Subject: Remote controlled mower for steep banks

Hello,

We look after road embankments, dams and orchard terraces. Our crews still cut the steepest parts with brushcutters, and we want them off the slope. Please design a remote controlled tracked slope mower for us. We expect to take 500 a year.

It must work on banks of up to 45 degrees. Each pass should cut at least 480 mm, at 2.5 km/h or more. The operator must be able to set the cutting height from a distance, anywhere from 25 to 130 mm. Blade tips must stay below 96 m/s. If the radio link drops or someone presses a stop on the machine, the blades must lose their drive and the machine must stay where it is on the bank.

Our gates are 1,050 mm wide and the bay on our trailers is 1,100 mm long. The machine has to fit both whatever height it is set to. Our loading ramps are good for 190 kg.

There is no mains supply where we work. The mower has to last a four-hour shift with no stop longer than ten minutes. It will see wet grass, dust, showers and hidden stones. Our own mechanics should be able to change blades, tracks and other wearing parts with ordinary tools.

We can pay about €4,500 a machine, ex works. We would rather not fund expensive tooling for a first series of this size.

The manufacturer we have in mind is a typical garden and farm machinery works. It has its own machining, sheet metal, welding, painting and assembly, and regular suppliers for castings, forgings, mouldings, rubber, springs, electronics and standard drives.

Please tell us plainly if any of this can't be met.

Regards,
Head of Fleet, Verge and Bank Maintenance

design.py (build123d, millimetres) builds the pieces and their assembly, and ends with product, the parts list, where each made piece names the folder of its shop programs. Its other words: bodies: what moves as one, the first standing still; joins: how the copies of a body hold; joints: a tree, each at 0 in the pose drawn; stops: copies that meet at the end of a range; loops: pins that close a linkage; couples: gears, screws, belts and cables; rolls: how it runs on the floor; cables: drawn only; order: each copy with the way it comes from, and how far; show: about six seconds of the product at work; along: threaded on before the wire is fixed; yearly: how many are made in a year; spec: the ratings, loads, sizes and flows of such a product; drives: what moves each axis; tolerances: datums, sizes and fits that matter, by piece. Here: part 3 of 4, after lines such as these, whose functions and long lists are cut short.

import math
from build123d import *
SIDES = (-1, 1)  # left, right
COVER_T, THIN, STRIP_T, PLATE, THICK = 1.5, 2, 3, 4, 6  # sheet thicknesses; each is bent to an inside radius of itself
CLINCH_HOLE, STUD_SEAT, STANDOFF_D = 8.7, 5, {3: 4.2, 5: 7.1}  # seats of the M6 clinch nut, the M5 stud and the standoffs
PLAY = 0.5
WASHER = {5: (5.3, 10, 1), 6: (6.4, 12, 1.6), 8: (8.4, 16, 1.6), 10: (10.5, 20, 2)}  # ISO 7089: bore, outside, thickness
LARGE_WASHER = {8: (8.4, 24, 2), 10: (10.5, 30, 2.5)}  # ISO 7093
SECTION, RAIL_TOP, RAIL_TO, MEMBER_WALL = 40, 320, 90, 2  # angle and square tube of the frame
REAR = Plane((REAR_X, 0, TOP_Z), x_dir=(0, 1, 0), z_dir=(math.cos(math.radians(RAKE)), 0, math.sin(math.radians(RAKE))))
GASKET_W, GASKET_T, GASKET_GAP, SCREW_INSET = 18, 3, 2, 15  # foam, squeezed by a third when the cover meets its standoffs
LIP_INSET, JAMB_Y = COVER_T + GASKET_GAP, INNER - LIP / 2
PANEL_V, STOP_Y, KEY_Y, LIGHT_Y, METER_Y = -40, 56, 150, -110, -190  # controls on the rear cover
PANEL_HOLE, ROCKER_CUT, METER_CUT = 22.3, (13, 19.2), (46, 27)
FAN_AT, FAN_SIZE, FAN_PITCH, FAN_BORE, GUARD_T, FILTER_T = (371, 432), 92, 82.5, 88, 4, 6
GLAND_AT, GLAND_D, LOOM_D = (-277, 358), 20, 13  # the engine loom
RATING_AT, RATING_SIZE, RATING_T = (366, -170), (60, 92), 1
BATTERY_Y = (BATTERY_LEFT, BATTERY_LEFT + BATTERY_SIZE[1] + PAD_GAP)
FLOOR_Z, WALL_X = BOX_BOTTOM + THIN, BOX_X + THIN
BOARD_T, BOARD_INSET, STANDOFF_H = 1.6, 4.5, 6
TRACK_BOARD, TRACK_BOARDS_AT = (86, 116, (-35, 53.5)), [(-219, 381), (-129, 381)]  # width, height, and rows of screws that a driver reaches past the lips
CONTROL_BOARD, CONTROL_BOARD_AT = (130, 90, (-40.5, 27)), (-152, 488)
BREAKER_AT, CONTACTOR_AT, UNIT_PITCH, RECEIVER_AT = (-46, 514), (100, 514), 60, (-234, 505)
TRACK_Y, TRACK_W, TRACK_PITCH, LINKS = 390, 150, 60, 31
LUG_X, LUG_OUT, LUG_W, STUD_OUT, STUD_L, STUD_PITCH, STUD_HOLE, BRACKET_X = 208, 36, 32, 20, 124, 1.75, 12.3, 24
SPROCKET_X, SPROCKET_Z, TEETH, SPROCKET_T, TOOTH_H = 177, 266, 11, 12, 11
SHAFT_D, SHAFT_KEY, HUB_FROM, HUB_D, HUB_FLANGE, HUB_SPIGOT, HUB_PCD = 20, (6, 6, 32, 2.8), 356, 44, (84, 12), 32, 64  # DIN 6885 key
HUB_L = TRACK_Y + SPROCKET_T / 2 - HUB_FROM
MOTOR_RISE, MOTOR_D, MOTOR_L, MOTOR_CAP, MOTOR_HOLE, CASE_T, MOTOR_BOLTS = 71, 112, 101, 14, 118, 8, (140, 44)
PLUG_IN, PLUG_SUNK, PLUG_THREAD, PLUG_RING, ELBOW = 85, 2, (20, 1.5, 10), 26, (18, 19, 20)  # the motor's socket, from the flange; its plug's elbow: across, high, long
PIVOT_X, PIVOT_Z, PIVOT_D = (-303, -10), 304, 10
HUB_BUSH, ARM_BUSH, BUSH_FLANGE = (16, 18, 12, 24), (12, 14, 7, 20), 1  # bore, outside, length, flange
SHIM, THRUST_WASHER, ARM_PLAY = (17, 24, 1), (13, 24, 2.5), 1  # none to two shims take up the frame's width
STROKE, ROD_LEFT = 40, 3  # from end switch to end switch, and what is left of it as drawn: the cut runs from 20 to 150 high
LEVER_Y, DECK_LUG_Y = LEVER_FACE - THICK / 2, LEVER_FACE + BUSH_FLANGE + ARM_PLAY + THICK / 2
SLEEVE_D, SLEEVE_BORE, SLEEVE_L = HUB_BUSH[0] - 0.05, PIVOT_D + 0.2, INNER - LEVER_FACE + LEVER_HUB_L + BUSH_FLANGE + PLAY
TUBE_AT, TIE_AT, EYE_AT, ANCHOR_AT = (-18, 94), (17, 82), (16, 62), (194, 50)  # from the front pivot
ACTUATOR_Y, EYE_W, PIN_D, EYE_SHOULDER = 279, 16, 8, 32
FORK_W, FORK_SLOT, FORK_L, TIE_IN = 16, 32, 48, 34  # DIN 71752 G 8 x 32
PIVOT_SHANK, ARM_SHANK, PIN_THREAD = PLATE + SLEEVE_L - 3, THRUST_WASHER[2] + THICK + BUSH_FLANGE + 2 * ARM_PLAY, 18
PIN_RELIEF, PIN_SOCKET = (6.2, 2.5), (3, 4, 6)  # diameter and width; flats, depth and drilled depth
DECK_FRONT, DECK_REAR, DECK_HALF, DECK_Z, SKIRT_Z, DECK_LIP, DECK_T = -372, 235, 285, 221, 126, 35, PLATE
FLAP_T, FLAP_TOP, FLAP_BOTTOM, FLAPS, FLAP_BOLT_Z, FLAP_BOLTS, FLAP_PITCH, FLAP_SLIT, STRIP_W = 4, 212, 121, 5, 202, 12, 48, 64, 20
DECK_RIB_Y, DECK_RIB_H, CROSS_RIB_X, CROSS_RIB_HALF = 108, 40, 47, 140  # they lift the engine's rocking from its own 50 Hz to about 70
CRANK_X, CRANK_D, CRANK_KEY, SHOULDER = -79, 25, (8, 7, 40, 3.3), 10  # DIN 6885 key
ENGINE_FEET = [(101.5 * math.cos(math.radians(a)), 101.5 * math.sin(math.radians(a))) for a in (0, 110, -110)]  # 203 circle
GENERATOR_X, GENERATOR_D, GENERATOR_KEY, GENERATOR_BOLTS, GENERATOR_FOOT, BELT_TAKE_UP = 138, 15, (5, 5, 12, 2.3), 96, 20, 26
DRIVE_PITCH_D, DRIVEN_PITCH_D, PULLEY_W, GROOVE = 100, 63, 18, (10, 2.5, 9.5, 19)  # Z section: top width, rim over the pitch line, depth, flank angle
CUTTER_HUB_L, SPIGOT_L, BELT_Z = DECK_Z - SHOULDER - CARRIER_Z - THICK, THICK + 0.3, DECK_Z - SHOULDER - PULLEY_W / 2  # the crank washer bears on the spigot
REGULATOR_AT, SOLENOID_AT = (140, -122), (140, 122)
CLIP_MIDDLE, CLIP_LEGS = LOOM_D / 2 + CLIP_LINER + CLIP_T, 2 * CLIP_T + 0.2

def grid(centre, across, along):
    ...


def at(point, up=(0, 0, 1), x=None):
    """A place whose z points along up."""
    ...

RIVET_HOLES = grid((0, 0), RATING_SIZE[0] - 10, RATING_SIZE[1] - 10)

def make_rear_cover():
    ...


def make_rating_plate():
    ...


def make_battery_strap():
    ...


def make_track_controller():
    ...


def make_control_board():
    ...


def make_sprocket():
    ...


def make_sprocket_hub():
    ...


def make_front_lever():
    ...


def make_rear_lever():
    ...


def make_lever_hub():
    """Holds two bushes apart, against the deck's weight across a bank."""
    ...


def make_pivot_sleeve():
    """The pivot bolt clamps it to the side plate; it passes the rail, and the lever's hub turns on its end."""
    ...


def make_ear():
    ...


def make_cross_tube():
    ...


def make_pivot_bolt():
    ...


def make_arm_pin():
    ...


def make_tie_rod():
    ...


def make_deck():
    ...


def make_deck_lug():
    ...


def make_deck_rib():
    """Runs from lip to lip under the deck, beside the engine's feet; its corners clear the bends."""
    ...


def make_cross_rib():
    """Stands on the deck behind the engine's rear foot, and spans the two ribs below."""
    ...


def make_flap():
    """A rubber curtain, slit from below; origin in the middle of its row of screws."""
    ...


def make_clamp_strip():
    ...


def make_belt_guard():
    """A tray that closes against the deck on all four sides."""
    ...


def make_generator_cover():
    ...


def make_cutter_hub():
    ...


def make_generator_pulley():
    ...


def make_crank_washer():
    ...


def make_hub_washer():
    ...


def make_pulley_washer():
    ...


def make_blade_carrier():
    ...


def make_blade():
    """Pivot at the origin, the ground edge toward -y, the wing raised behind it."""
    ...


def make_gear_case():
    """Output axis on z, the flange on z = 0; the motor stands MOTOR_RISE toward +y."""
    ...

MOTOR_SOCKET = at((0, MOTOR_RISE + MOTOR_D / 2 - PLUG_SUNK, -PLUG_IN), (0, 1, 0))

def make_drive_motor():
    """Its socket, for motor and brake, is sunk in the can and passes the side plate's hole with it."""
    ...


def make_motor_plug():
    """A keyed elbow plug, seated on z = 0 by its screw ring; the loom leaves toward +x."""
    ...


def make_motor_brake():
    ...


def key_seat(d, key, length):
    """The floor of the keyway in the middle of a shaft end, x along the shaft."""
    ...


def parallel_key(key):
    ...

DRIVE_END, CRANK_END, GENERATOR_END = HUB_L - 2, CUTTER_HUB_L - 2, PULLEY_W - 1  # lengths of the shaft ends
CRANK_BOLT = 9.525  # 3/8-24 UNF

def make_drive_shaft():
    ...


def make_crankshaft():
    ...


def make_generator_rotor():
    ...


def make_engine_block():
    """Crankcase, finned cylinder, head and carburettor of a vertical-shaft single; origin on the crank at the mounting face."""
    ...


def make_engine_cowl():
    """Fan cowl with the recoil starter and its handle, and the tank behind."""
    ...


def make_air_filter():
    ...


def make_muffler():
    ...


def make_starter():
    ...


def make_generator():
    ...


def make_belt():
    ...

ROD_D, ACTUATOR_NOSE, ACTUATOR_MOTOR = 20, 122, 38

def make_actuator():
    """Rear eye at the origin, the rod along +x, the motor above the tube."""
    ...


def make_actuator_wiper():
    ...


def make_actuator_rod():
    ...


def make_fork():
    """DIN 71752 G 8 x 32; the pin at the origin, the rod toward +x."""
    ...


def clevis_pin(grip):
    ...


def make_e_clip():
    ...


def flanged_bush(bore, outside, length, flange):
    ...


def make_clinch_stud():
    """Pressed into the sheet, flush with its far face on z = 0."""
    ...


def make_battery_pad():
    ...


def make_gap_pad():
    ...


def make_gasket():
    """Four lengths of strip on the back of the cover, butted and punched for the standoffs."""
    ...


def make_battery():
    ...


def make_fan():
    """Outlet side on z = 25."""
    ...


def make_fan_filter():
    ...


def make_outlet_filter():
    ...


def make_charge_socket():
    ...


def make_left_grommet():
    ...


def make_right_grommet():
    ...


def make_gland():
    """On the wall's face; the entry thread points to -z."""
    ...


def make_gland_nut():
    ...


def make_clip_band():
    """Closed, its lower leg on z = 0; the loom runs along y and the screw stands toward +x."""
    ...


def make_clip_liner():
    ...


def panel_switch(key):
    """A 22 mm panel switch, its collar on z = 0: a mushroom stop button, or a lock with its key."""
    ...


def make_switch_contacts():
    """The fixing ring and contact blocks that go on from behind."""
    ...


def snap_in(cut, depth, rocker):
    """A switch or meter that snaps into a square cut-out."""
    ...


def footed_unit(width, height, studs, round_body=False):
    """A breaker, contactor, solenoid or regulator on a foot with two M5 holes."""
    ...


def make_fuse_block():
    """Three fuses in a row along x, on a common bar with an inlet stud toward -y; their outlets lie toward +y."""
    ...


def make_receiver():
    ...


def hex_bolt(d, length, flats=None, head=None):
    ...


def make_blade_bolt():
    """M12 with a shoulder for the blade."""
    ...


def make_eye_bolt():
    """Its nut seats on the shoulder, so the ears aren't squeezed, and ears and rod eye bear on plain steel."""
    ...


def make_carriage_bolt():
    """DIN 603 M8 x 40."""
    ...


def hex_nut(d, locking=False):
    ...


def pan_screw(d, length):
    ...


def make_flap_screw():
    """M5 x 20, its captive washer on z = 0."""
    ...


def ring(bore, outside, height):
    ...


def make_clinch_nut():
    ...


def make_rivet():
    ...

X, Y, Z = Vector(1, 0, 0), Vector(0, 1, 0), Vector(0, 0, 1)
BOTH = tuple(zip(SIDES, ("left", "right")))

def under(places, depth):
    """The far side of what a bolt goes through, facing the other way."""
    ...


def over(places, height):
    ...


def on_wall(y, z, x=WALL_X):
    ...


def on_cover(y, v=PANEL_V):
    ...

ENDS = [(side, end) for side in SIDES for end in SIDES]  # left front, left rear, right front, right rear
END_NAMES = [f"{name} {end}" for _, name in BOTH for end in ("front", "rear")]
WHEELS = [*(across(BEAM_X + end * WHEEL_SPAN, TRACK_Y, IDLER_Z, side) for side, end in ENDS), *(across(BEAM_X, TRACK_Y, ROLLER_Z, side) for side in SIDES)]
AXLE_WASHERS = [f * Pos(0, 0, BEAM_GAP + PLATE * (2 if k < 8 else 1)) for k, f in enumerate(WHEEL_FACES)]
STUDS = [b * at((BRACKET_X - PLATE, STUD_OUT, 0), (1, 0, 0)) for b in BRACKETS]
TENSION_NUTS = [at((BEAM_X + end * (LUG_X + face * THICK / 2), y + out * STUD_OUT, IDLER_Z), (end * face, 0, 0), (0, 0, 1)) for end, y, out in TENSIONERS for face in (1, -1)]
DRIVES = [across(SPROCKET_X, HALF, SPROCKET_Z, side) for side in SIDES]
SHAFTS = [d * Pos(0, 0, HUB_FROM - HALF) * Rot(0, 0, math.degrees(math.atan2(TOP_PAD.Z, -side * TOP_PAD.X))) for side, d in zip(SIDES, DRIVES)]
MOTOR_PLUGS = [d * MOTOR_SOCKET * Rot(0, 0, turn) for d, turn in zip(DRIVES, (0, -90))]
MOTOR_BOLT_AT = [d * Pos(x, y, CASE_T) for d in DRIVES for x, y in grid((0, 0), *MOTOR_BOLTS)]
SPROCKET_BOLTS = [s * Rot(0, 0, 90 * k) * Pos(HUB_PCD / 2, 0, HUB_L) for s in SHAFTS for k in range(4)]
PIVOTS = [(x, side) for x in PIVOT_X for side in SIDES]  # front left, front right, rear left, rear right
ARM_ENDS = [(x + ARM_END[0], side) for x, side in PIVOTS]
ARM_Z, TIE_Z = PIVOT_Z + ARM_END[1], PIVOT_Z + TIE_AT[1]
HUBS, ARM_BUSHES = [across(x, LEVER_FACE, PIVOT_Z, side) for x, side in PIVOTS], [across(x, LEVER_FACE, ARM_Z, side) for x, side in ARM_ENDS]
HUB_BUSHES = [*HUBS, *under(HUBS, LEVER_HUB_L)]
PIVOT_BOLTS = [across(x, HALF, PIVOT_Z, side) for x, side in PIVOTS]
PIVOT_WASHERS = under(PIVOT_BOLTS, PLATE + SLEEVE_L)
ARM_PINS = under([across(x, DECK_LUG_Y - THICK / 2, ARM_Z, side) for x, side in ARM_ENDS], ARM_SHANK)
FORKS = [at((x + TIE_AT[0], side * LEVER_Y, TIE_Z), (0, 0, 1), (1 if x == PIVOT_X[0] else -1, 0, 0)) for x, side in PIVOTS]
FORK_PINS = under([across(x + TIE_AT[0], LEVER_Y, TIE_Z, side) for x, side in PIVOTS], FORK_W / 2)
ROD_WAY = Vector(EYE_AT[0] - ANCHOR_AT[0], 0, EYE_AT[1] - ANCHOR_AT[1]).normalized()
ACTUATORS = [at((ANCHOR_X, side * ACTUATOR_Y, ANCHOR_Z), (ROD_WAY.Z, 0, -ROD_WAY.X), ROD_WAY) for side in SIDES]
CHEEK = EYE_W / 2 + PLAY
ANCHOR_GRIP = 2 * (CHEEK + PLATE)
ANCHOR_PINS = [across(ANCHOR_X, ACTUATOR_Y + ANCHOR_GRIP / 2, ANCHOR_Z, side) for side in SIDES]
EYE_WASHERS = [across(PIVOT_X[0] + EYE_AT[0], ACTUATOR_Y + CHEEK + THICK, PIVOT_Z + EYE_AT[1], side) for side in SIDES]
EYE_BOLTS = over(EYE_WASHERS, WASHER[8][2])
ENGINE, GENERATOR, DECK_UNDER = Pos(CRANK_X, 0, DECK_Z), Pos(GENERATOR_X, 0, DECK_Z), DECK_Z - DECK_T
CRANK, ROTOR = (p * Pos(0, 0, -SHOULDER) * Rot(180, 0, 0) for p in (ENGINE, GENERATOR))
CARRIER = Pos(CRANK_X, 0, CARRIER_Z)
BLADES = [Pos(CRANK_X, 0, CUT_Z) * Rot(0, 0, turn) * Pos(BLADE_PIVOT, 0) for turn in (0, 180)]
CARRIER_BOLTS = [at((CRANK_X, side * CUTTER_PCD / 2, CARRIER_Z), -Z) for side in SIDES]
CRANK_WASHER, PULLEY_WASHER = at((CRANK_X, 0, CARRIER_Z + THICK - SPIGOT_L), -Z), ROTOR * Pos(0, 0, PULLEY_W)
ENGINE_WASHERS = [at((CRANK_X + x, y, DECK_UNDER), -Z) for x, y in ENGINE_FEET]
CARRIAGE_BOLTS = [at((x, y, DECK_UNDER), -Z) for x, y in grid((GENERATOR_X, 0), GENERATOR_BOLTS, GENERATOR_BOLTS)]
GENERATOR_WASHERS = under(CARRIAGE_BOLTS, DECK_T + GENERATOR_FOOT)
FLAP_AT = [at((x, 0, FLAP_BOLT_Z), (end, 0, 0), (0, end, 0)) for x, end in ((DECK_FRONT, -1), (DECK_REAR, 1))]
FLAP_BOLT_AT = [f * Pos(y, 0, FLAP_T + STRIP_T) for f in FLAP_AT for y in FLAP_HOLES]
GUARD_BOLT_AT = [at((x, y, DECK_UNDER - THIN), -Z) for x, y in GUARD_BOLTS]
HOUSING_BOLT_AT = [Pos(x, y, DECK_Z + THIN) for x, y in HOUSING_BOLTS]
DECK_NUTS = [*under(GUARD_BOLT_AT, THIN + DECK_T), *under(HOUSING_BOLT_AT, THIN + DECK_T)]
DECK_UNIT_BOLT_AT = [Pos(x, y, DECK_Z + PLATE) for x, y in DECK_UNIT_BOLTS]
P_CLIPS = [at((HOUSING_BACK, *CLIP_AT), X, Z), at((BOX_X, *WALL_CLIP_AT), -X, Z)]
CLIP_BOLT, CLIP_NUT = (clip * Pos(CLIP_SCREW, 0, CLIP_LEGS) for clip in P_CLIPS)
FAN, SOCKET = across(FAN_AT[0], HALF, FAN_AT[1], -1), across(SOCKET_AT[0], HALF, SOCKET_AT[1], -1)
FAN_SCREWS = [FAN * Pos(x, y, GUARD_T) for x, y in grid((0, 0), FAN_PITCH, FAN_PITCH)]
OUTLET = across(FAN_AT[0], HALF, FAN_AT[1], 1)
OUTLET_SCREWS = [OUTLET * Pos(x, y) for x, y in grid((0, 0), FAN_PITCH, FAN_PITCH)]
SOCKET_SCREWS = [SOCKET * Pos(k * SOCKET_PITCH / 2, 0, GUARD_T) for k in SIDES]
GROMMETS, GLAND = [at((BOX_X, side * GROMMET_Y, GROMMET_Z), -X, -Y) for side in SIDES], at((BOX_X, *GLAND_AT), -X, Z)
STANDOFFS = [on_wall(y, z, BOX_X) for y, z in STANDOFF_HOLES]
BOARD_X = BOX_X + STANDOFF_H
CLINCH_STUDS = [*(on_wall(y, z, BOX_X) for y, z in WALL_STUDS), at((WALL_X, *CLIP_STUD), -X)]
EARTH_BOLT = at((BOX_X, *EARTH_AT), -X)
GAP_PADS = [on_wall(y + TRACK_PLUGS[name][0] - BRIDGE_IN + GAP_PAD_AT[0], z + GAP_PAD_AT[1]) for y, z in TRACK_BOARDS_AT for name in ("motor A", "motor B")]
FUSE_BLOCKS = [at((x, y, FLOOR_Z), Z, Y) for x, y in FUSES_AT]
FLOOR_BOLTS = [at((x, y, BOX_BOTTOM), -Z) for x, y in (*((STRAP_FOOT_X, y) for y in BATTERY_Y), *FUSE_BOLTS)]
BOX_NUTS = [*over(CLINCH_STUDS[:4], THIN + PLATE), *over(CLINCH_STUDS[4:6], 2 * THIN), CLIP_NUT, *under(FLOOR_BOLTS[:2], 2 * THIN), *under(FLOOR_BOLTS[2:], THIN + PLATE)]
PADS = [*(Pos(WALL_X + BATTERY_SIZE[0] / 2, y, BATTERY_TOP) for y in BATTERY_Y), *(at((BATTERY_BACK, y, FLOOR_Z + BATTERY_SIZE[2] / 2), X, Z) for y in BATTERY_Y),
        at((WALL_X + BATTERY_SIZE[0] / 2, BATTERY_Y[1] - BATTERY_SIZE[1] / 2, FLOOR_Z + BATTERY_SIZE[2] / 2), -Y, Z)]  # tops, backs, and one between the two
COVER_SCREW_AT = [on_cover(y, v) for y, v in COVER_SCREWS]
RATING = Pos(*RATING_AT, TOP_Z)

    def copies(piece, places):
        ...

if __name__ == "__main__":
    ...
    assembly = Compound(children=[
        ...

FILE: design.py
        *copies(make_gear_case(), DRIVES),  # Gear case
        *copies(make_drive_motor(), DRIVES),  # Drive motor
        *copies(make_motor_brake(), DRIVES),  # Motor brake
        *copies(make_drive_shaft(), SHAFTS),  # Drive shaft
        *copies(make_motor_plug(), MOTOR_PLUGS),  # Motor plug
        *copies(hex_bolt(8, 25), MOTOR_BOLT_AT),  # Motor bolt
        *copies(hex_nut(8, True), under(MOTOR_BOLT_AT, CASE_T + PLATE)),  # Motor nut
        *copies(parallel_key(SHAFT_KEY), [s * key_seat(SHAFT_D, SHAFT_KEY, DRIVE_END) for s in SHAFTS]),  # Drive key
        *copies(make_sprocket_hub(), SHAFTS),  # Sprocket hub
        *copies(make_sprocket(), over(SHAFTS, HUB_L - SPROCKET_T / 2)),  # Sprocket
        *copies(hex_bolt(8, 25), SPROCKET_BOLTS),  # Sprocket bolt
        *copies(make_hub_washer(), over(SHAFTS, HUB_L)),  # Hub washer
        *copies(hex_bolt(8, 20), over(SHAFTS, HUB_L + THICK)),  # Hub bolt

        *copies(make_front_lever(), [Pos(x, side * LEVER_Y, PIVOT_Z) for x, side in PIVOTS[:2]]),  # Front lever
        *copies(make_rear_lever(), [Pos(x, side * LEVER_Y, PIVOT_Z) for x, side in PIVOTS[2:]]),  # Rear lever
        Pos(PIVOT_X[0] + TUBE_AT[0], 0, PIVOT_Z + TUBE_AT[1]) * make_cross_tube(),  # Cross tube-1
        *copies(make_ear(), [Pos(PIVOT_X[0], side * (ACTUATOR_Y + k * (CHEEK + THICK / 2)), PIVOT_Z) for k in SIDES for side in SIDES]),  # Ear
        *copies(make_lever_hub(), HUBS),  # Lever hub
        *copies(flanged_bush(*HUB_BUSH), HUB_BUSHES),  # Hub bush
        *copies(flanged_bush(*ARM_BUSH), ARM_BUSHES),  # Arm bush
        *copies(ring(*SHIM), under(PIVOT_BOLTS, PLATE + SECTION)),  # Shim ring
        *copies(make_pivot_sleeve(), under(PIVOT_BOLTS, PLATE + SLEEVE_L / 2)),  # Pivot sleeve
        *copies(make_pivot_bolt(), PIVOT_BOLTS),  # Pivot bolt
        *copies(ring(*LARGE_WASHER[8]), PIVOT_WASHERS),  # Pivot washer
        *copies(hex_nut(8, True), over(PIVOT_WASHERS, LARGE_WASHER[8][2])),  # Pivot nut
        *copies(make_arm_pin(), ARM_PINS),  # Arm pin
        *copies(ring(*THRUST_WASHER), under(ARM_PINS, 0)),  # Thrust washer
        *copies(hex_nut(8, True), under(ARM_PINS, ARM_SHANK + THICK)),  # Arm nut
        *copies(make_fork(), FORKS),  # Fork
        *copies(make_tie_rod(), [f * at((TIE_IN, 0, 0), X) for f in FORKS[:2]]),  # Tie rod
        *copies(hex_nut(8), [f * at((FORK_L, 0, 0), X, Z) for f in FORKS]),  # Tie nut
        *copies(clevis_pin(FORK_W), FORK_PINS),  # Fork pin
        *copies(make_e_clip(), under(FORK_PINS, FORK_W + 0.22)),  # Fork clip
        *copies(make_actuator(), ACTUATORS),  # Actuator
        *copies(make_actuator_wiper(), ACTUATORS),  # Actuator wiper
        *copies(make_actuator_rod(), ACTUATORS),  # Actuator rod
        *copies(clevis_pin(ANCHOR_GRIP), ANCHOR_PINS),  # Anchor pin
        *copies(make_e_clip(), under(ANCHOR_PINS, ANCHOR_GRIP + 0.22)),  # Anchor clip
        *copies(ring(*WASHER[8]), EYE_WASHERS),  # Eye washer
        *copies(make_eye_bolt(), EYE_BOLTS),  # Eye bolt
        *copies(hex_nut(6, True), under(EYE_BOLTS, EYE_SHOULDER)),  # Eye nut

        Pos(0, 0, 0) * make_deck(),  # Deck-1
        *copies(make_deck_lug(), [Pos(x, side * DECK_LUG_Y, ARM_Z) for x, side in ARM_ENDS]),  # Deck lug
        *copies(make_deck_rib(), [Pos(0, side * DECK_RIB_Y, 0) for side in SIDES]),  # Deck rib
        Pos(CROSS_RIB_X, 0, DECK_Z) * make_cross_rib(),  # Cross rib-1
        *copies(make_clinch_nut(), DECK_NUTS),  # Deck nut
        *copies(make_flap(), FLAP_AT),  # Flap
        *copies(make_clamp_strip(), over(FLAP_AT, FLAP_T)),  # Clamp strip
        *copies(make_flap_screw(), FLAP_BOLT_AT),  # Flap screw
        *copies(hex_nut(5, True), under(FLAP_BOLT_AT, FLAP_T + STRIP_T + DECK_T)),  # Flap nut
        ENGINE * make_engine_block(),  # Engine block-1
        ENGINE * make_engine_cowl(),  # Engine cowl-1
        ENGINE * make_air_filter(),  # Air filter-1
        ENGINE * make_muffler(),  # Muffler-1
        ENGINE * make_starter(),  # Starter-1
        CRANK * make_crankshaft(),  # Crankshaft-1
        *copies(ring(*WASHER[8]), [*ENGINE_WASHERS, *GENERATOR_WASHERS]),  # Mount washer
        *copies(hex_bolt(8, 20), over(ENGINE_WASHERS, WASHER[8][2])),  # Mount bolt
        *copies(make_carriage_bolt(), CARRIAGE_BOLTS),  # Carriage bolt
        *copies(hex_nut(8, True), over(GENERATOR_WASHERS, WASHER[8][2])),  # Generator nut
        CRANK * key_seat(CRANK_D, CRANK_KEY, CRANK_END) * parallel_key(CRANK_KEY),  # Crank key-1
        CARRIER * Pos(0, 0, THICK) * make_cutter_hub(),  # Cutter hub-1
        CARRIER * make_blade_carrier(),  # Blade carrier-1
        *copies(hex_bolt(8, 20), CARRIER_BOLTS),  # Carrier bolt
        CRANK_WASHER * make_crank_washer(),  # Crank washer-1
        CRANK_WASHER * Pos(0, 0, THICK) * hex_bolt(CRANK_BOLT, 32, 14.3, 6),  # Crank bolt-1
        *copies(make_blade(), BLADES),  # Blade
        *copies(make_blade_bolt(), under(BLADES, 0)),  # Blade bolt
        *copies(hex_nut(12, True), over(BLADES, PLATE + PLAY + THICK)),  # Blade nut
        GENERATOR * make_generator(),  # Generator-1
        ROTOR * make_generator_rotor(),  # Generator rotor-1
        ROTOR * key_seat(GENERATOR_D, GENERATOR_KEY, GENERATOR_END) * parallel_key(GENERATOR_KEY),  # Generator key-1

        GENERATOR * Pos(0, 0, -SHOULDER - PULLEY_W) * make_generator_pulley(),  # Generator pulley-1
        PULLEY_WASHER * make_pulley_washer(),  # Pulley washer-1
        PULLEY_WASHER * Pos(0, 0, THICK) * hex_bolt(6, 16),  # Pulley bolt-1
        Pos(CRANK_X, 0, BELT_Z) * make_belt(),  # Belt-1
        Pos(0, 0, 0) * make_belt_guard(),  # Belt guard-1
        Pos(0, 0, 0) * make_generator_cover(),  # Generator cover-1
        *copies(hex_bolt(6, 12), [*GUARD_BOLT_AT, *HOUSING_BOLT_AT]),  # Cover bolt
        Pos(*REGULATOR_AT, DECK_Z) * footed_unit(60, 30, False),  # Regulator-1
        Pos(*SOLENOID_AT, DECK_Z) * footed_unit(40, 46, True, True),  # Starter solenoid-1
        *copies(make_clip_band(), P_CLIPS),  # Clip band
        *copies(make_clip_liner(), P_CLIPS),  # Clip liner
        *copies(hex_bolt(5, 16), [*DECK_UNIT_BOLT_AT, CLIP_BOLT]),  # Unit bolt
        *copies(hex_nut(5, True), [*under(DECK_UNIT_BOLT_AT, PLATE + DECK_T), *under([CLIP_BOLT], CLIP_LEGS + THIN)]),  # Unit nut

        *copies(make_battery(), [Pos(WALL_X, y, FLOOR_Z) for y in BATTERY_Y]),  # Battery
        *copies(make_battery_pad(), PADS),  # Battery pad
        *copies(make_battery_strap(), [Pos(0, y, 0) for y in BATTERY_Y]),  # Battery strap
        on_wall(*BREAKER_AT) * footed_unit(40, 30, True),  # Breaker-1
        on_wall(*CONTACTOR_AT) * footed_unit(40, 44, True, True),  # Contactor-1
        FUSE_BLOCKS[0] * make_fuse_block(),  # Drive fuse block-1
        FUSE_BLOCKS[1] * make_fuse_block(),  # Bus fuse block-1
        EARTH_BOLT * hex_bolt(6, 16),  # Earth bolt-1
        under([EARTH_BOLT], THIN)[0] * hex_nut(6, True),  # Earth nut-1
        *copies(make_clinch_stud(), CLINCH_STUDS),  # Clinch stud
        *copies(hex_bolt(5, 16), FLOOR_BOLTS),  # Box bolt
        *copies(hex_nut(5, True), BOX_NUTS),  # Box nut
        *copies(ring(3, STANDOFF_D[3], STANDOFF_H), STANDOFFS),  # Standoff
        *copies(make_gap_pad(), GAP_PADS),  # Gap pad
        *copies(make_track_controller(), [on_wall(*centre, BOARD_X) for centre in TRACK_BOARDS_AT]),  # Track controller
        on_wall(*CONTROL_BOARD_AT, BOARD_X) * make_control_board(),  # Control board-1
        *copies(pan_screw(3, 8), over(STANDOFFS, STANDOFF_H + BOARD_T)),  # Board screw
        on_wall(*RECEIVER_AT) * Rot(0, 0, 90) * make_receiver(),  # Receiver-1
        *copies(make_fan(), under([FAN], PLATE)),  # Fan
        FAN * make_fan_filter(),  # Fan filter-1
        under([OUTLET], PLATE)[0] * make_outlet_filter(),  # Outlet filter-1
        *copies(pan_screw(4, 10), OUTLET_SCREWS),  # Outlet screw
        SOCKET * make_charge_socket(),  # Charge socket-1
        *copies(pan_screw(4, 40), FAN_SCREWS),  # Fan screw
        *copies(pan_screw(4, 16), SOCKET_SCREWS),  # Socket screw
        *copies(hex_nut(4, True), [*under(FAN_SCREWS, GUARD_T + PLATE + 25), *under(SOCKET_SCREWS, GUARD_T + PLATE)]),  # Side nut
        GROMMETS[0] * make_left_grommet(),  # Left grommet-1
        GROMMETS[1] * make_right_grommet(),  # Right grommet-1
        GLAND * make_gland(),  # Gland-1
        GLAND * make_gland_nut(),  # Gland nut-1
        RATING * make_rating_plate(),  # Rating plate-1
        *copies(make_rivet(), [RATING * Pos(x, y, RATING_T) for x, y in RIVET_HOLES]),  # Rivet
        on_cover(0, 0) * make_rear_cover(),  # Rear cover-1
        on_cover(0, 0) * make_gasket(),  # Gasket-1
        *copies(ring(5, STANDOFF_D[5], THIN + GASKET_GAP), over(COVER_SCREW_AT, -LIP_INSET - THIN)),  # Cover standoff
        *copies(pan_screw(5, 8), COVER_SCREW_AT),  # Cover screw
        on_cover(STOP_Y) * panel_switch(False),  # Emergency stop button-1
        on_cover(STOP_Y) * make_switch_contacts(),  # Stop contacts-1
        on_cover(KEY_Y) * panel_switch(True),  # Key switch-1
        on_cover(KEY_Y) * make_switch_contacts(),  # Key contacts-1
        on_cover(LIGHT_Y) * snap_in(ROCKER_CUT, 18, True),  # Light switch-1
        on_cover(METER_Y) * snap_in(METER_CUT, 18, False),  # Voltmeter-1
    ])


# ---------------------------------------------------------------- the product

ORANGE, BLACK, MILD = "#ee7c14 paint", "#16171a paint", "mild steel S235"
ZINC, BLACK_ZINC, GREY_ZINC, YELLOW_ZINC = "zinc steel", "#26272a zinc steel", "#6d7073 zinc steel", "#a8935a yellow zinc steel"


def c(name, *numbers):
    return [f"{name}-{k}" for k in numbers]


def upto(name, last, first=1):
    return c(name, *range(first, last + 1))


def ones(*names):
    return [f"{name}-1" for name in names]


def of_side(k, *names):
    return [f"{name}-{k}" for name in names]


def made(name, material, finish, **more):
    return {name: {"folder": name.lower().replace(" ", "_"), "material": material, "finish": finish, **more}}


def bought(name, sold_as, finish=None, material=None, grams=None, **more):
    return {name: {key: value for key, value in dict(bought=sold_as, finish=finish, material=material, grams=grams, **more).items() if value is not None}}


def thread(male, d, pitch, start, end):
    return {"male": male, "d": d, "pitch": pitch, "from": list(start), "to": list(end)}


def put(names, way=None, travel=60):
    return {"put": names, "from": list(way), "travel": travel} if way else {"put": names}


def each(names, way, travel=60):
    return [put([name], way, travel) for name in names]


def via(names, *moves):
    """A way in of several straight moves, told from the place outward."""
    return {"put": names, "path": [list(move) for move in moves]}


def drive_in(name, places, numbers=None, travel=35, then=None):
    """Steps that bring bolts, nuts and washers in along their own axes, after an approach if they sit in a corner; those that point one way share a step."""
    ways = {}
    for k, place in zip(numbers or range(1, len(places) + 1), places):
        ways.setdefault(tuple(round(v, 4) + 0.0 for v in Plane(place).z_dir), []).append(f"{name}-{k}")
    return [via(names, Vector(way) * travel, *then) if then else put(names, way, travel) for way, names in ways.items()]


def group(name, steps):
    return {"group": name, "steps": steps}


def hinge(name, on, point, axis, **more):
    return {"name": name, "type": "hinge", "on": on, "moves": name, "at": list(point), "axis": list(axis), **more}


ENGINE_NAME = "vertical-shaft four-stroke petrol engine 224 cc, 7.5 hp, 3000 rpm, electric and pull start, with a spring-closed flywheel brake that the starter's current pulls off and a 24 V 7 W coil holds off"
MOTOR_NAME = "brushed DC gear motor 24 V 650 W, output 70 N m at 75 rpm, with 40:1 gearbox, suppression capacitors and a spring brake that holds 160 N m at the output"
ACTUATOR_NAME = f"electric linear actuator 24 V, 2500 N, 4 mm/s, stroke {STROKE}, self-locking to 5000 N, with end switches"
GENERATOR_NAME, LAMP_NAME = "permanent-magnet generator 28 V 900 W, three-phase", "round LED work lamp 24 V 18 W, IP67"
FUSES_NAME, GROMMET_NAME = "bolt-down fuse block 32 V 200 A, three ways on a common bus bar, with fuses of ", "blind rubber grommet for a 30 mm hole, 2 mm panel, pierced for "
BEARING_NAME = "sealed deep-groove ball bearing 6204-2RS, 20 x 47 x 14"
GLAND_NAME, CLIP_NAME = "cable gland M20 x 1.5, cable 7 to 13 mm, nylon, IP68", "P-clip 13 mm, band 12 wide, rubber-lined steel, M5"
STOP_NAME, KEY_NAME = "latching mushroom emergency stop switch for a 22 mm hole, NO and NC contacts, 10 A, IP65", "on-off key switch for a 22 mm hole, 10 A, IP65"

PIECES = {
    **{k: v for name in ("Left side plate", "Right side plate", "Left rail", "Right rail", "Rail floor", "Cross member", "Track beam", "Beam cheek", "Front gusset", "Rear gusset", "Tension lug",
                         "Actuator lug", "Lamp tab", "Battery stop", "Hood rib") for k, v in made(name, MILD, ORANGE).items()},
    **{k: v for name in ("Box", "Jamb", "Rear cover", "Hood") for k, v in made(name, "steel DC01", ORANGE).items()},
    **{k: v for name in ("Cross tube", "Ear", "Lever hub", "Deck", "Deck lug", "Deck rib", "Cross rib", "Clamp strip", "Blade carrier") for k, v in made(name, MILD, BLACK).items()},
    **{k: v for name in ("Belt guard", "Generator cover", "Battery strap") for k, v in made(name, "steel DC01", BLACK).items()},
    **{k: v for name in ("Axle", "Pivot bolt", "Pivot sleeve", "Arm pin", "Sprocket hub", "Cutter hub", "Generator pulley") for k, v in made(name, "steel C45", ZINC).items()},
    **{k: v for name in ("Crank washer", "Hub washer", "Pulley washer") for k, v in made(name, "wear steel 450 HB", ZINC).items()},
    **made("Tension bracket", MILD, BLACK_ZINC), **made("Tension stud", MILD, BLACK_ZINC), **made("Spacer", MILD, ZINC), **made("Tie rod", MILD, YELLOW_ZINC),
    **made("Front lever", "structural steel S355", BLACK), **made("Rear lever", "structural steel S355", BLACK),  # they carry the deck sideways on a bank
    **made("Idler", "cast steel", GREY_ZINC), **made("Roller", "cast steel", GREY_ZINC), **made("Sprocket", "wear steel 450 HB", BLACK), **made("Blade", "alloy steel 42CrMo4", "blackened steel"),
    **made("Flap", "rubber EPDM", "black rubber"), **made("Rating plate", "aluminium 5052-H32", "aluminium"),
    **made("Track controller", "FR4", "green"), **made("Control board", "FR4", "green"),

    **bought("Track", "rubber track 150 x 60 x 31, endless belt with steel cords and cross-pieces", "#2a2b2e rubber", "rubber", 10000),
    **bought("Gear case", MOTOR_NAME, "aluminium", "aluminium", 2450), **bought("Motor brake", MOTOR_NAME, "aluminium", "aluminium", 700),
    **bought("Drive motor", MOTOR_NAME, BLACK, "steel", 4100, threads=[thread(False, *PLUG_THREAD[:2], MOTOR_SOCKET.position, (MOTOR_SOCKET * Pos(0, 0, -PLUG_THREAD[2] - 2)).position)]),
    **bought("Motor plug", "keyed elbow plug with screw ring M20, 2 x 70 A and 2 x 5 A, IP67", "black plastic", "PA6", 45, threads=[thread(True, *PLUG_THREAD[:2], (0, 0, 0), (0, 0, -PLUG_THREAD[2]))]),
    **bought("Drive shaft", MOTOR_NAME, "bright steel", "steel", 250, threads=[thread(False, 8, 1.25, (0, 0, DRIVE_END), (0, 0, DRIVE_END - 20))]),
    **bought("Engine block", ENGINE_NAME, "#5c5e61 paint", "aluminium", 9800, threads=[thread(False, 8, 1.25, (x, y, 0), (x, y, 22)) for x, y in ENGINE_FEET]),
    **bought("Engine cowl", ENGINE_NAME, "black plastic", "PP", 1900), **bought("Air filter", ENGINE_NAME, "black plastic", "PP", 400), **bought("Muffler", ENGINE_NAME, "blackened steel", "steel", 900),
    **bought("Starter", ENGINE_NAME, ZINC, "steel", 1000),
    **bought("Crankshaft", ENGINE_NAME, "bright steel", "steel", 1000, threads=[thread(False, CRANK_BOLT, 1.058, (0, 0, CRANK_END), (0, 0, CRANK_END - 24))]),
    **bought("Generator", GENERATOR_NAME, BLACK, "aluminium", 3900),
    **bought("Generator rotor", GENERATOR_NAME, "bright steel", "steel", 280, threads=[thread(False, 6, 1, (0, 0, GENERATOR_END), (0, 0, GENERATOR_END - 15))]),
    **bought("Belt", "raw-edge V-belt ZX 26.5, 10 x 6, inside length 670", "black rubber", "rubber", 41, flexible=True),
    **bought("Actuator", ACTUATOR_NAME, "aluminium", "aluminium", 720), **bought("Actuator wiper", ACTUATOR_NAME, "black plastic", "PA6", 8), **bought("Actuator rod", ACTUATOR_NAME, "aluminium", "aluminium", 90),
    **bought("Lamp body", LAMP_NAME, BLACK, "aluminium", 150, threads=[thread(True, 8, 1.25, (0, 0, 0), (0, 0, -17))]),
    **bought("Lamp reflector", LAMP_NAME, "chrome", "PC", 15), **bought("Lamp lens", LAMP_NAME, "clear", "PC", 15),
    **bought("Battery", "sealed lead-acid battery 12 V 20 Ah", "dark grey plastic", "ABS", 6000),
    **bought("Breaker", "circuit breaker (resettable fuse) 48 V DC 150 A", "black plastic", "PA6", 120), **bought("Contactor", "DC contactor 150 A, coil 24 V 7 W", "black plastic", "PA6", 300),
    **bought("Drive fuse block", FUSES_NAME + "70, 70 and 15 A", "black plastic", "PBT", 110), **bought("Bus fuse block", FUSES_NAME + "50, 15 and 5 A", "black plastic", "PBT", 110),
    **bought("Regulator", "rectifier-regulator module 28 V 35 A", BLACK, "aluminium", 320), **bought("Starter solenoid", "starter solenoid 150 A, coil 24 V", "brass", "steel", 260),
    **bought("Receiver", "radio control receiver 2.4 GHz, 5 V, 7 channels, with failsafe and external antenna lead", "black plastic", "ABS", 12),
    **bought("Fan", "axial fan 92 x 92 x 25, 24 V 3 W, 87 m3/h", "black plastic", "PBT", 85), **bought("Fan filter", "fan guard with filter, 92 mm", "black plastic", "PP", 20),
    **bought("Charge socket", "charging socket with flap, 24 V 10 A", "black plastic", "PA6", 25), **bought("Outlet filter", "vent filter frame with mat, 92 mm, M4 inserts", "black plastic", "PP", 25,
                                                                                                         threads=[thread(False, 4, 0.7, (x, y, 0), (x, y, FILTER_T)) for x, y in grid((0, 0), FAN_PITCH, FAN_PITCH)]),
    **bought("Left grommet", GROMMET_NAME + "three leads", "black rubber", "rubber", 5, flexible=True), **bought("Right grommet", GROMMET_NAME + "two leads", "black rubber", "rubber", 5, flexible=True),
    **bought("Gasket", "self-adhesive closed-cell EPDM foam strip 18 x 3", "black rubber", "foam", 12), **bought("Gap pad", "self-adhesive thermal gap pad 20 x 40 x 4.5, 5 W/mK, insulating", "grey rubber", "silicone", 11),
    **bought("Mesh", "woven steel wire mesh, 2 mm aperture, 0.5 wire, cut from the roll", ORANGE, "steel", 200),  # coated with the hood
    **bought("Gland", GLAND_NAME, "black plastic", "PA6", 13, threads=[thread(True, GLAND_D, 1.5, (0, 0, 0), (0, 0, -8))]),
    **bought("Gland nut", GLAND_NAME, "black plastic", "PA6", 2, threads=[thread(False, GLAND_D, 1.5, (0, 0, -THIN), (0, 0, -8))]),
    **bought("Clip band", CLIP_NAME, ZINC, "zinc steel", 6.1), **bought("Clip liner", CLIP_NAME, "black rubber", "rubber", 1.4, flexible=True),
    **bought("Emergency stop button", STOP_NAME, "red plastic", "PA6", 28, threads=[thread(True, 22, 1.5, (0, 0, -1), (0, 0, -20))]),
    **bought("Stop contacts", STOP_NAME, "grey plastic", "PA6", 32, threads=[thread(False, 22, 1.5, (0, 0, -COVER_T), (0, 0, -20))]),
    **bought("Key switch", KEY_NAME, "chrome", "zinc", 45, threads=[thread(True, 22, 1.5, (0, 0, -1), (0, 0, -20))]),
    **bought("Key contacts", KEY_NAME, "grey plastic", "PA6", 24, threads=[thread(False, 22, 1.5, (0, 0, -COVER_T), (0, 0, -20))]),
    **bought("Light switch", "splash-proof snap-in rocker switch, 24 V 10 A", "red plastic", "PA6", 5), **bought("Voltmeter", "panel voltmeter and hour meter 24 V", "black plastic", "ABS", 25),

    **bought("Bearing inner ring", BEARING_NAME, "bright steel", "bearing steel", 36), **bought("Bearing outer ring", BEARING_NAME, "bright steel", "bearing steel", 74),
    **bought("Circlip", "bore circlip DIN 472 47 x 1.75, groove 49.5 x 1.85", "blackened steel", "spring steel", 7, flexible=True),
    **bought("Hub bush", "flanged plain bush 16 x 18 x 12, flange 24, plastic", "dark grey plastic", "filled pa6 with solid lubricant", 1.2),
    **bought("Arm bush", "flanged composite bush 12 x 14 x 7, flange 20", "tin-plated steel", "mild steel strip with sintered bronze and PTFE lining", 3.4),
    **bought("Shim ring", "shim ring 17 x 24 x 1, steel, DIN 988", "steel", "steel", 1.8), **bought("Thrust washer", "plastic washer M12, 13 x 24 x 2.5, nylon", "white nylon", "pa66", 0.9),
    **bought("Pivot washer", "large washer ISO7093 M8, 24 x 2, zinc steel", ZINC, "mild steel", 6.2), **bought("Roller washer", "large washer ISO7093 M10, 30 x 2.5, zinc steel", ZINC, "mild steel", 12.2),
    **bought("Clinch stud", "STUD M5x14", ORANGE),  # coated with the box, the thread masked
    **bought("Battery pad", "self-adhesive foam rubber strip 30 x 6", "black rubber", "foam", 2),
    **{k: v for name, key in (("Drive key", SHAFT_KEY), ("Crank key", CRANK_KEY), ("Generator key", GENERATOR_KEY))
       for k, v in bought(name, "parallel key DIN6885 A {} x {} x {}, steel C45".format(*key), "bright steel", "steel C45").items()},
    **bought("Fork", "fork head DIN 71752 G 8 x 32", "brass", "steel", threads=[thread(False, 8, 1.25, (FORK_L, 0, 0), (FORK_SLOT, 0, 0))]),
    **bought("Fork pin", "clevis pin with groove 8 x 19", ZINC, "steel"), **bought("Anchor pin", "clevis pin with groove 8 x 28", ZINC, "steel"),
    **bought("Blade bolt", "blade shoulder bolt M12 x 28, shoulder 18, 10.9", ZINC, "steel", threads=[thread(True, 12, 1.75, (0, 0, -PLATE - PLAY), (0, 0, -28))]),
    **bought("Eye bolt", f"hexagon shoulder bolt 8 x {EYE_SHOULDER}, M6, 10.9", ZINC, "steel", threads=[thread(True, 6, 1, (0, 0, -EYE_SHOULDER), (0, 0, -EYE_SHOULDER - 8))]),
    **bought("Carriage bolt", "carriage bolt M8 x 40, DIN 603, class 8.8, zinc plated", ZINC, "zinc steel", 19.6, threads=[thread(True, 8, 1.25, (0, 0, -40), (0, 0, -18))]),
    **bought("Flap screw", "pan head screw M5 x 20 with captive washer, DIN 6900, cross recess", YELLOW_ZINC, "steel", threads=[thread(True, 5, 0.8, (0, 0, 0), (0, 0, WASHER[5][2] - 20))]),
    **bought("Crank bolt", "hexagon bolt 3/8-24 UNF x 1 1/4, grade 8, thread lock", ZINC, "steel", threads=[thread(True, CRANK_BOLT, 1.058, (0, 0, 0), (0, 0, -32))]),
    **{name: {"bought": size} for size, names in {
        "ISO4017 M5x16": ["Unit bolt", "Box bolt"], "ISO4017 M6x16": ["Earth bolt"], "ISO4017 M6x12 thread lock": ["Hood bolt", "Cover bolt"], "ISO4017 M6x16 thread lock": ["Pulley bolt"],
        "ISO4017 M8x20 thread lock": ["Hub bolt", "Mount bolt", "Carrier bolt"], "ISO4017 M8x25 thread lock": ["Motor bolt", "Sprocket bolt"], "ISO4017 M10x25 thread lock": ["Axle bolt"],
        "ISO7045 M3x8": ["Board screw"], "ISO7045 M4x40": ["Fan screw"], "ISO7045 M4x16": ["Socket screw"], "ISO7045 M4x10 thread lock": ["Outlet screw"], "ISO7045 M5x8 thread lock": ["Cover screw"], "ISO4032 M8": ["Tie nut"], "ISO4032 M12": ["Tension nut"],
        "ISO10511 M4": ["Side nut"], "ISO7040 M5": ["Flap nut", "Unit nut", "Box nut"], "ISO7040 M6": ["Eye nut", "Earth nut"], "ISO7040 M8": ["Motor nut", "Lamp nut", "Pivot nut", "Arm nut", "Generator nut"], "ISO7040 M12": ["Blade nut"],
        "ISO7089 M6": ["Hood washer"], "ISO7089 M8": ["Mount washer", "Eye washer"], "ISO7089 M10": ["Axle washer"], "DIN6799 7": ["Fork clip", "Anchor clip"],
        "STANDOFF M5x4": ["Cover standoff"], "CLINCH M6": ["Deck nut"], "STANDOFF M3x6": ["Standoff"], "RIVET 3x3": ["Rivet"]}.items() for name in names},
}
for name, shank in (("Pivot bolt", PIVOT_SHANK), ("Arm pin", ARM_SHANK)):
    PIECES[name]["threads"] = [thread(True, 8, 1.25, (0, 0, -shank - PIN_THREAD), (0, 0, -shank - PIN_RELIEF[1]))]

WHEEL_NAMES = [*(f"{name} idler" for name in END_NAMES), "left roller", "right roller"]
WHEEL_COPIES = [*upto("Idler", 4), *upto("Roller", 2)]
ENGINE_PARTS = ones("Engine block", "Engine cowl", "Air filter", "Muffler", "Starter")
BODIES = {
    "frame": ones("Left side plate"),
    **{name: [WHEEL_COPIES[k], *c("Bearing outer ring", 2 * k + 1, 2 * k + 2), *c("Circlip", 2 * k + 1, 2 * k + 2)] for k, name in enumerate(WHEEL_NAMES)},
    **{f"{name} tensioner": [f"Axle-{k}", *upto("Spacer", 3 * k, 3 * k - 2), *(copy for part in ("Bearing inner ring", "Axle washer", "Axle bolt", "Tension bracket", "Tension stud") for copy in c(part, 2 * k - 1, 2 * k)),
                             *c("Tension nut", 4 * k - 2, 4 * k)] for k, name in enumerate(END_NAMES, 1)},
    **{f"jack nut {n}": c("Tension nut", 2 * n - 1) for n in range(1, 9)},
    **{f"{name} sprocket": [*of_side(k, "Drive shaft", "Drive key", "Sprocket hub", "Sprocket", "Hub washer", "Hub bolt"), *upto("Sprocket bolt", 4 * k, 4 * k - 3)] for k, (_, name) in enumerate(BOTH, 1)},
    "lift": [*ones("Cross tube"), *(copy for name in ("Front lever", "Lever hub", "Arm bush", "Eye washer", "Eye bolt", "Eye nut") for copy in upto(name, 2)), *upto("Ear", 4), *c("Hub bush", 1, 2, 5, 6)],
    **{f"{name} rear lever": [f"Rear lever-{k}", *of_side(k + 2, "Lever hub", "Arm bush"), *c("Hub bush", k + 2, k + 6)] for k, (_, name) in enumerate(BOTH, 1)},
    **{f"{name} tie rod": [f"Tie rod-{k}", *(copy for part in ("Fork", "Tie nut", "Fork pin", "Fork clip") for copy in c(part, k, k + 2))] for k, (_, name) in enumerate(BOTH, 1)},
    **{f"{name} actuator": [f"Actuator-{k}", f"Actuator wiper-{k}"] for k, (_, name) in enumerate(BOTH, 1)},
    **{f"{name} rod": [f"Actuator rod-{k}"] for k, (_, name) in enumerate(BOTH, 1)},
    "deck": [*ENGINE_PARTS, *ones("Deck", "Cross rib", "Generator", "Belt", "Belt guard", "Generator cover", "Regulator", "Starter solenoid", "Clip band", "Clip liner"),
             *(copy for name, count in (("Deck lug", 4), ("Deck rib", 2), ("Arm pin", 4), ("Thrust washer", 4), ("Arm nut", 4), ("Deck nut", 8), ("Flap", 2), ("Clamp strip", 2), ("Flap screw", 2 * FLAP_BOLTS),
                                        ("Flap nut", 2 * FLAP_BOLTS), ("Mount washer", 7), ("Mount bolt", 3), ("Carriage bolt", 4), ("Generator nut", 4), ("Cover bolt", 8), ("Unit bolt", 5), ("Unit nut", 5)) for copy in upto(name, count))],
    "cutter": [*ones("Crankshaft", "Crank key", "Cutter hub", "Blade carrier", "Crank washer", "Crank bolt"), *upto("Carrier bolt", 2), *upto("Blade bolt", 2), *upto("Blade nut", 2)],
    **{f"blade {k}": [f"Blade-{k}"] for k in (1, 2)},
    "generator": ones("Generator rotor", "Generator key", "Generator pulley", "Pulley washer", "Pulley bolt"),
}

SLACKEN = 49  # an idler slides in by so much to take the track off
JACK_TURN = 360 * SLACKEN / STUD_PITCH
JOINTS = [
    *(hinge(f"{name} sprocket", "frame", (SPROCKET_X, side * TRACK_Y, SPROCKET_Z), -Y) for side, name in BOTH),
    # An idler slides once its axle bolts are slack. Its lock nuts turn too, and backing them off gives 15 more of take-up for a worn track; here they ride on their studs
    *({"name": f"{name} tensioner", "type": "slide", "on": "frame", "moves": f"{name} tensioner", "at": list(place.position), "axis": [-end, 0, 0], "range": [0, SLACKEN],
       "after": {f"jack nut {n}": JACK_TURN for n in (2 * k - 1, 2 * k)}, "holds_by": [f"Tension nut-{4 * k - 3}", f"Tension lug-{2 * k - 1}"]} for k, (name, place, (_, end)) in enumerate(zip(END_NAMES, WHEELS, ENDS), 1)),
    *({"name": f"jack nut {n}", "type": "screw", "pitch": STUD_PITCH, "on": f"{END_NAMES[(n - 1) // 2]} tensioner", "moves": f"jack nut {n}", "at": list(nut.position), "axis": list(Plane(nut).z_dir),
       "range": [0, JACK_TURN]} for n, nut in enumerate(TENSION_NUTS[::2], 1)),
    *(hinge(name, on, place.position, -Y) for name, on, place in zip(WHEEL_NAMES, [*(f"{name} tensioner" for name in END_NAMES), "frame", "frame"], WHEELS)),
    # The levers and links turn only as far as the rods take them: 3 degrees up and 42 down
    hinge("lift", "frame", (PIVOT_X[0], 0, PIVOT_Z), Y),
    hinge("deck", "lift", (ARM_ENDS[0][0], 0, ARM_Z), Y),
    *(hinge(f"{name} rear lever", "frame", (PIVOT_X[1], side * LEVER_Y, PIVOT_Z), Y) for side, name in BOTH),
    *(hinge(f"{name} tie rod", "lift", fork.position, Y) for (_, name), fork in zip(BOTH, FORKS)),
    *(hinge(f"{name} actuator", "frame", place.position, Y) for (_, name), place in zip(BOTH, ACTUATORS)),
    *({"name": f"{name} rod", "type": "slide", "on": f"{name} actuator", "moves": f"{name} rod", "at": list((place * Pos(ACTUATOR_NOSE, 0, 0)).position), "axis": list(ROD_WAY),
       "range": [ROD_LEFT - STROKE, ROD_LEFT]} for (_, name), place in zip(BOTH, ACTUATORS)),
    hinge("cutter", "deck", CRANK.position, -Z),
    hinge("generator", "deck", ROTOR.position, -Z),  # its case also slides 13 each way in the deck's slots to tighten the belt, and is clamped there by its bolts; listed as part of the deck
    *(hinge(f"blade {k}", "cutter", place.position + Z * 2, Z, range=[-148, 104], holds_by="load") for k, place in enumerate(BLADES, 1)),  # flung out by the turn; a blow folds it until its wing meets the carrier
]

LOOPS = [loop for k, (side, name) in enumerate(BOTH) for loop in (
    {"between": [f"{name} rear lever", "deck"], "at": [ARM_ENDS[2][0], side * LEVER_Y, ARM_Z], "axis": list(Y)},
    {"between": [f"{name} tie rod", f"{name} rear lever"], "at": list(FORKS[k + 2].position), "axis": list(Y)},
    {"between": [f"{name} rod", "lift"], "at": [PIVOT_X[0] + EYE_AT[0], side * ACTUATOR_Y, PIVOT_Z + EYE_AT[1]], "axis": list(Y)})]

SIDE_PLATES, RAILS = ones("Left side plate", "Right side plate"), ones("Left rail", "Right rail")
LEVERS = [*upto("Front lever", 2), *upto("Rear lever", 2)]
WELDS = [  # MIG, with gauges in the beams' gaps and across the hood's ribs, and the rockshaft's levers and ears on bars through their bores; the mesh is spot welded
    *((plate, part) for k, plate in enumerate(SIDE_PLATES, 1) for part in ("Cross member-1", "Cross member-2", "Box-1", RAILS[k - 1], *of_side(k, "Rail floor", "Track beam", "Front gusset", "Rear gusset", "Jamb"))),
    *((rail, part) for k, rail in enumerate(RAILS, 1) for part in ("Cross member-1", f"Rail floor-{k}", *c("Actuator lug", 2 * k - 1, 2 * k))),
    *((f"Track beam-{k}", part) for k in (1, 2) for part in (*of_side(k, "Beam cheek", "Front gusset", "Rear gusset"), *c("Tension lug", 4 * k - 3, 4 * k - 1))),
    *((f"Beam cheek-{k}", part) for k in (1, 2) for part in c("Tension lug", 4 * k - 2, 4 * k)),
    *(("Cross member-1", part) for part in upto("Lamp tab", 2)),
    *(("Box-1", part) for part in upto("Battery stop", 2)),
    *(("Hood-1", part) for part in (*upto("Hood rib", 2), "Mesh-1")),
    *(("Cross tube-1", part) for part in (*upto("Front lever", 2), *upto("Ear", 4))),
    *zip(LEVERS, upto("Lever hub", 4)),
    *(("Deck-1", part) for part in (*upto("Deck lug", 4), *upto("Deck rib", 2), "Cross rib-1")),
    *zip(upto("Tension bracket", 8), upto("Tension stud", 8)),
]
JOINS = [
    *([a, b, "weld"] for a, b in WELDS),
    *([f"Bearing outer ring-{k}", WHEEL_COPIES[(k - 1) // 2], "press"] for k in range(1, 13)),
    *([bush, lever, "press"] for bush, lever in zip(upto("Arm bush", 4), LEVERS)),
    *([bush, hub, "press"] for bush, hub in zip(upto("Hub bush", 8), upto("Lever hub", 4) * 2)),
    *([nut, "Deck-1", "press"] for nut in upto("Deck nut", 8)),  # these and the next are self-clinching: the sheet flows into a groove in each shank
    *([part, "Box-1", "press"] for part in (*upto("Cover standoff", 8), *upto("Standoff", 12), *upto("Clinch stud", 7))),
    *([f"Cover standoff-{k + 8}", f"Jamb-{k}", "press"] for k in (1, 2)),
    *([part, "Rear cover-1", "snap"] for part in ones("Light switch", "Voltmeter")),
    *([pad, battery, "glue"] for pad, battery in zip(upto("Battery pad", 5), c("Battery", 1, 2, 1, 2, 2))),  # self-adhesive, as are the next
    *([pad, "Box-1", "glue"] for pad in upto("Gap pad", 4)), ["Gasket-1", "Rear cover-1", "glue"],
    ["Receiver-1", "Box-1", "glue"],  # double-sided foam tape, which isn't drawn
]


def wheel_steps(k):
    """Build wheel k on its axle, lift it into the beam, and bolt it with its tensioners."""
    faces, out = (2 * k - 1, 2 * k), Plane(WHEELS[k - 1]).z_dir
    bearing = [[f"Bearing inner ring-{n}", f"Bearing outer ring-{n}"] for n in faces]
    steps = [group(WHEEL_NAMES[k - 1], [
        put([WHEEL_COPIES[k - 1]]), put(c("Circlip", faces[1]), -out, 20), put(bearing[1], out), put(c("Spacer", 3 * k - 2), out), put(bearing[0], out), put(c("Circlip", faces[0]), out, 20),
        put(c("Axle", k), out, 90), put(c("Spacer", 3 * k - 1), out), put(c("Spacer", 3 * k), -out)]), put([f"@{WHEEL_NAMES[k - 1]}"], -Z, 130)]
    for n in faces:
        if k <= 4:
            way = -Plane(STUDS[n - 1]).z_dir
            steps += [group(f"tensioner {n}", [put(c("Tension bracket", n)), put(c("Tension stud", n), -way, 20), put(c("Tension nut", 2 * n - 1), -way, 70)]),
                      put([f"@tensioner {n}"], way, 140), put(c("Tension nut", 2 * n), -way, 50)]
        steps += [*drive_in("Axle washer" if k <= 4 else "Roller washer", AXLE_WASHERS[n - 1:n], [(n - 1) % 8 + 1], 10), *drive_in("Axle bolt", AXLE_WASHERS[n - 1:n], [n], 28)]
    return steps


def side_steps(k):
    """Weld one side's rail, lugs, beam and gussets to its plate."""
    out = Y * SIDES[k - 1]
    return [
        group(f"beam {k}", [put(c("Track beam", k)), put(c("Beam cheek", k), -Z, 80), put(c("Tension lug", 4 * k - 3, 4 * k - 1), out), put(c("Tension lug", 4 * k - 2, 4 * k), -out)]),
        put([RAILS[k - 1]], Z, 30), put(c("Rail floor", k), -Z, 30), *each(c("Actuator lug", 2 * k, 2 * k - 1), Z, 30), put([f"@beam {k}"], out, 100), put(of_side(k, "Front gusset", "Rear gusset"), out, 100),
        group(f"jamb {k}", [put(c("Jamb", k)), put(c("Cover standoff", k + 8), -REAR.z_dir, 10)]), put([f"@jamb {k}"], REAR.z_dir, 30)]


def drive_steps(k):
    out, four = Y * SIDES[k - 1], range(4 * k - 3, 4 * k + 1)
    return [put(of_side(k, "Gear case", "Drive motor", "Motor brake", "Drive shaft"), out, 200), put(c("Motor bolt", *four), out, 30), via(c("Motor nut", *four), out * -20, Z * 150, out * -40, Z * 200),
            via(c("Motor plug", k), Z * 30, out * -10, Z * 150), put(c("Drive key", k), Plane(SHAFTS[k - 1]).x_dir, 10), put(c("Sprocket hub", k), out), put(c("Sprocket", k), out, 100), put(c("Sprocket bolt", *four), out),
            put(c("Hub washer", k), out), put(c("Hub bolt", k), out)]


def hub_steps(k):
    """Weld a hub into lever k, and press in its three bushes."""
    out = Plane(HUBS[k - 1]).z_dir
    return [put(c("Lever hub", k), -out, 20), put([f"Hub bush-{k}", f"Arm bush-{k}"], out, 15), put(c("Hub bush", k + 4), -out, 15)]


def lift_steps(k):
    out = Y * SIDES[k - 1]
    return [
        via(of_side(k, "Actuator", "Actuator wiper", "Actuator rod"), Z * 32, out * -6, Z * 220), put(c("Anchor pin", k), out),
        *drive_in("Anchor clip", [p * Rot(0, -90, 0) for p in under(ANCHOR_PINS[k - 1:k], 0)], [k], 14), put(c("Eye nut", k), Z, 200), put(c("Eye washer", k), out), put(c("Eye bolt", k), out),
        group(f"tie rod {k}", [put(c("Tie rod", k)), put(c("Tie nut", k), -X, 30), put(c("Tie nut", k + 2), X, 30), put(c("Fork", k), -X, 30), put(c("Fork", k + 2), X, 30)]),
        put([f"@tie rod {k}"], Z, 200), put(c("Fork pin", k, k + 2), -out, 25), *drive_in("Fork clip", [p * Rot(0, -90, 0) for p in under(FORK_PINS[k - 1::2], 0)], [k, k + 2], 14)]


ORDER = [
    put(ones("Left side plate")), put(ones("Cross member"), Y),
    group("box", [put(ones("Box")), put([*upto("Clinch stud", 6), *upto("Standoff", 12)], -X, 20), put(c("Clinch stud", 7), X, 140),
                  via(upto("Cover standoff", 4), REAR.z_dir * -10, Z * -40, X * 80), via(upto("Cover standoff", 8, 5), REAR.z_dir * -10, Z * 40, X * 80), via(upto("Battery stop", 2), Z * 30, X * 120)]),
    put(["@box"], Y), put(c("Cross member", 2), -Z), put(ones("Right side plate"), Y), put(upto("Lamp tab", 2), Z),
    *side_steps(1), *side_steps(2),

    *(step for k in range(1, 7) for step in wheel_steps(k)),
    group("deck", [
        put(ones("Deck")), put([*upto("Deck lug", 4), "Cross rib-1"], Z), put(upto("Deck rib", 2), -Z, 100), *drive_in("Deck nut", DECK_NUTS, travel=10),
        put([*ENGINE_PARTS, "Crankshaft-1"], Z, 100), put(ones("Generator", "Generator rotor"), Z), put(upto("Mount washer", 3), -Z), put(upto("Mount bolt", 3), -Z),
        put(upto("Carriage bolt", 4), -Z), put(upto("Mount washer", 7, 4), Z, 120), put(upto("Generator nut", 4), Z, 120),
        put(ones("Regulator", "Starter solenoid"), Z), put(upto("Unit bolt", 4), Z), put(upto("Unit nut", 4), -Z),
        put(ones("Crank key", "Generator key"), X, 10), put(ones("Cutter hub", "Generator pulley"), -Z, 100), put(ones("Pulley washer"), -Z), put(ones("Pulley bolt"), -Z),
        {"put": ["Belt-1"], "in_place": "wound"},  # an endless belt, laid over its pulleys with the generator slid forward
        *drive_in("Flap", FLAP_AT), *drive_in("Clamp strip", FLAP_AT), *drive_in("Flap screw", FLAP_BOLT_AT), *drive_in("Flap nut", under(FLAP_BOLT_AT, 0), travel=14, then=[Z * -120]),
        put(ones("Belt guard"), -Z, 100), put(ones("Generator cover"), Z, 260),
        put(ones("Clip band", "Clip liner"), X), put(c("Unit bolt", 5), X), via(c("Unit nut", 5), X * -14, Z * -60, X * 80), *drive_in("Cover bolt", [*GUARD_BOLT_AT, *HOUSING_BOLT_AT], travel=20),
        group("cutter", [put(ones("Blade carrier")), put(upto("Blade", 2), -Z), put(upto("Blade bolt", 2), -Z), put(upto("Blade nut", 2), Z)]),
        put(["@cutter"], -Z), put(upto("Carrier bolt", 2), -Z), put(ones("Crank washer"), -Z), put(ones("Crank bolt"), -Z)]),
    put(["@deck"], -Z, 500),
    group("rockshaft", [put(ones("Cross tube")), *(put([name], Y * side, 70) for name, side in zip([*LEVERS[:2], *upto("Ear", 4)], SIDES * 3)), *hub_steps(1), *hub_steps(2)]),
    put(["@rockshaft"], Z, 300),
    *(step for k in (1, 2) for step in (group(f"rear lever {k}", [put(c("Rear lever", k)), *hub_steps(k + 2)]), put([f"@rear lever {k}"], Z, 300))),
    via(upto("Shim ring", 4), Z * 40, X * 40, Z * 260), *drive_in("Pivot sleeve", PIVOT_WASHERS[:2], travel=SLEEVE_L + 2, then=[X * 15, Z * 300]), *drive_in("Pivot sleeve", PIVOT_WASHERS[2:], (3, 4), SLEEVE_L + 2, [Z * 100, X * -100, Z * 200]),
    *drive_in("Pivot bolt", PIVOT_BOLTS, travel=100), *drive_in("Pivot washer", PIVOT_WASHERS, travel=20, then=[X * 45, Z * 300]), *drive_in("Pivot nut", PIVOT_WASHERS, travel=20, then=[X * 45, Z * 300]),
    *drive_in("Thrust washer", ARM_PINS, travel=32), *drive_in("Arm pin", ARM_PINS, travel=32), *drive_in("Arm nut", under(ARM_PINS, 0), travel=17),
    *lift_steps(1), *lift_steps(2), *drive_steps(1), *drive_steps(2),
    *({"put": [track], "in_place": "wound"} for track in upto("Track", 2)),  # endless, levered over the wheels with both idlers slid in
    put(ones("Rating plate"), Z), put(upto("Rivet", 4), Z), put(ones("Left grommet", "Right grommet"), -X, 20), via(ones("Gland"), X * -14, Y * 60, Z * 250), via(ones("Gland nut"), X * 40, Y * 30, X * 100),
    via(ones("Fan"), Y * 30, X * 140), put(ones("Fan filter", "Charge socket"), -Y), put([*upto("Fan screw", 4), *upto("Socket screw", 2)], -Y), via(upto("Side nut", 6), Y * 40, X * 130),
    via(ones("Outlet filter"), Y * -30, X * 140), put(upto("Outlet screw", 4), Y), put(ones("Earth bolt"), -X, 20), put(ones("Earth nut"), X, 140),
    via(of_side(2, "Clip band", "Clip liner"), X * -20, Z * 250), via(c("Box nut", 7), X * -15, Z * 250),
    put(upto("Gap pad", 4), X, 140), via(ones("Control board"), X * 40, Z * -30, X * 120), via(upto("Track controller", 2), X * 40, Z * 25, X * 120), put(upto("Board screw", 12), X, 160),
    via(ones("Breaker", "Contactor", "Receiver"), X * 40, Z * -40, X * 120), via(upto("Box nut", 4), X * 70, Z * -4, X * 70), via(ones("Drive fuse block", "Bus fuse block"), Z * 25, X * 80),
    via(c("Battery", 2), Z * 0.5, Y * -20, X * 44, Z * 23, X * 100), via(c("Battery pad", 5), Y * -10, X * 140), via(c("Battery", 1), Z * 0.5, X * 44, Z * 23, X * 100),
    via(upto("Battery pad", 2), Z * 3, X * 140), put(upto("Battery pad", 4, 3), X), via(upto("Battery strap", 2), X * 17, Z * 24, X * 32, Z * -20, X * 100), put(upto("Box bolt", 6), -Z),
    put(upto("Box nut", 6, 5), X, 140), via(upto("Box nut", 13, 8), Z * 25, X * 60),
    group("rear cover", [put(ones("Rear cover")), put(ones("Emergency stop button", "Key switch", "Light switch", "Voltmeter"), REAR.z_dir), put(ones("Stop contacts", "Key contacts", "Gasket"), -REAR.z_dir)]),
    put(["@rear cover"], REAR.z_dir, 80), *drive_in("Cover screw", COVER_SCREW_AT),
    *(put(of_side(k, "Lamp body", "Lamp reflector", "Lamp lens"), -X) for k in (1, 2)), put(upto("Lamp nut", 2), X, 16),
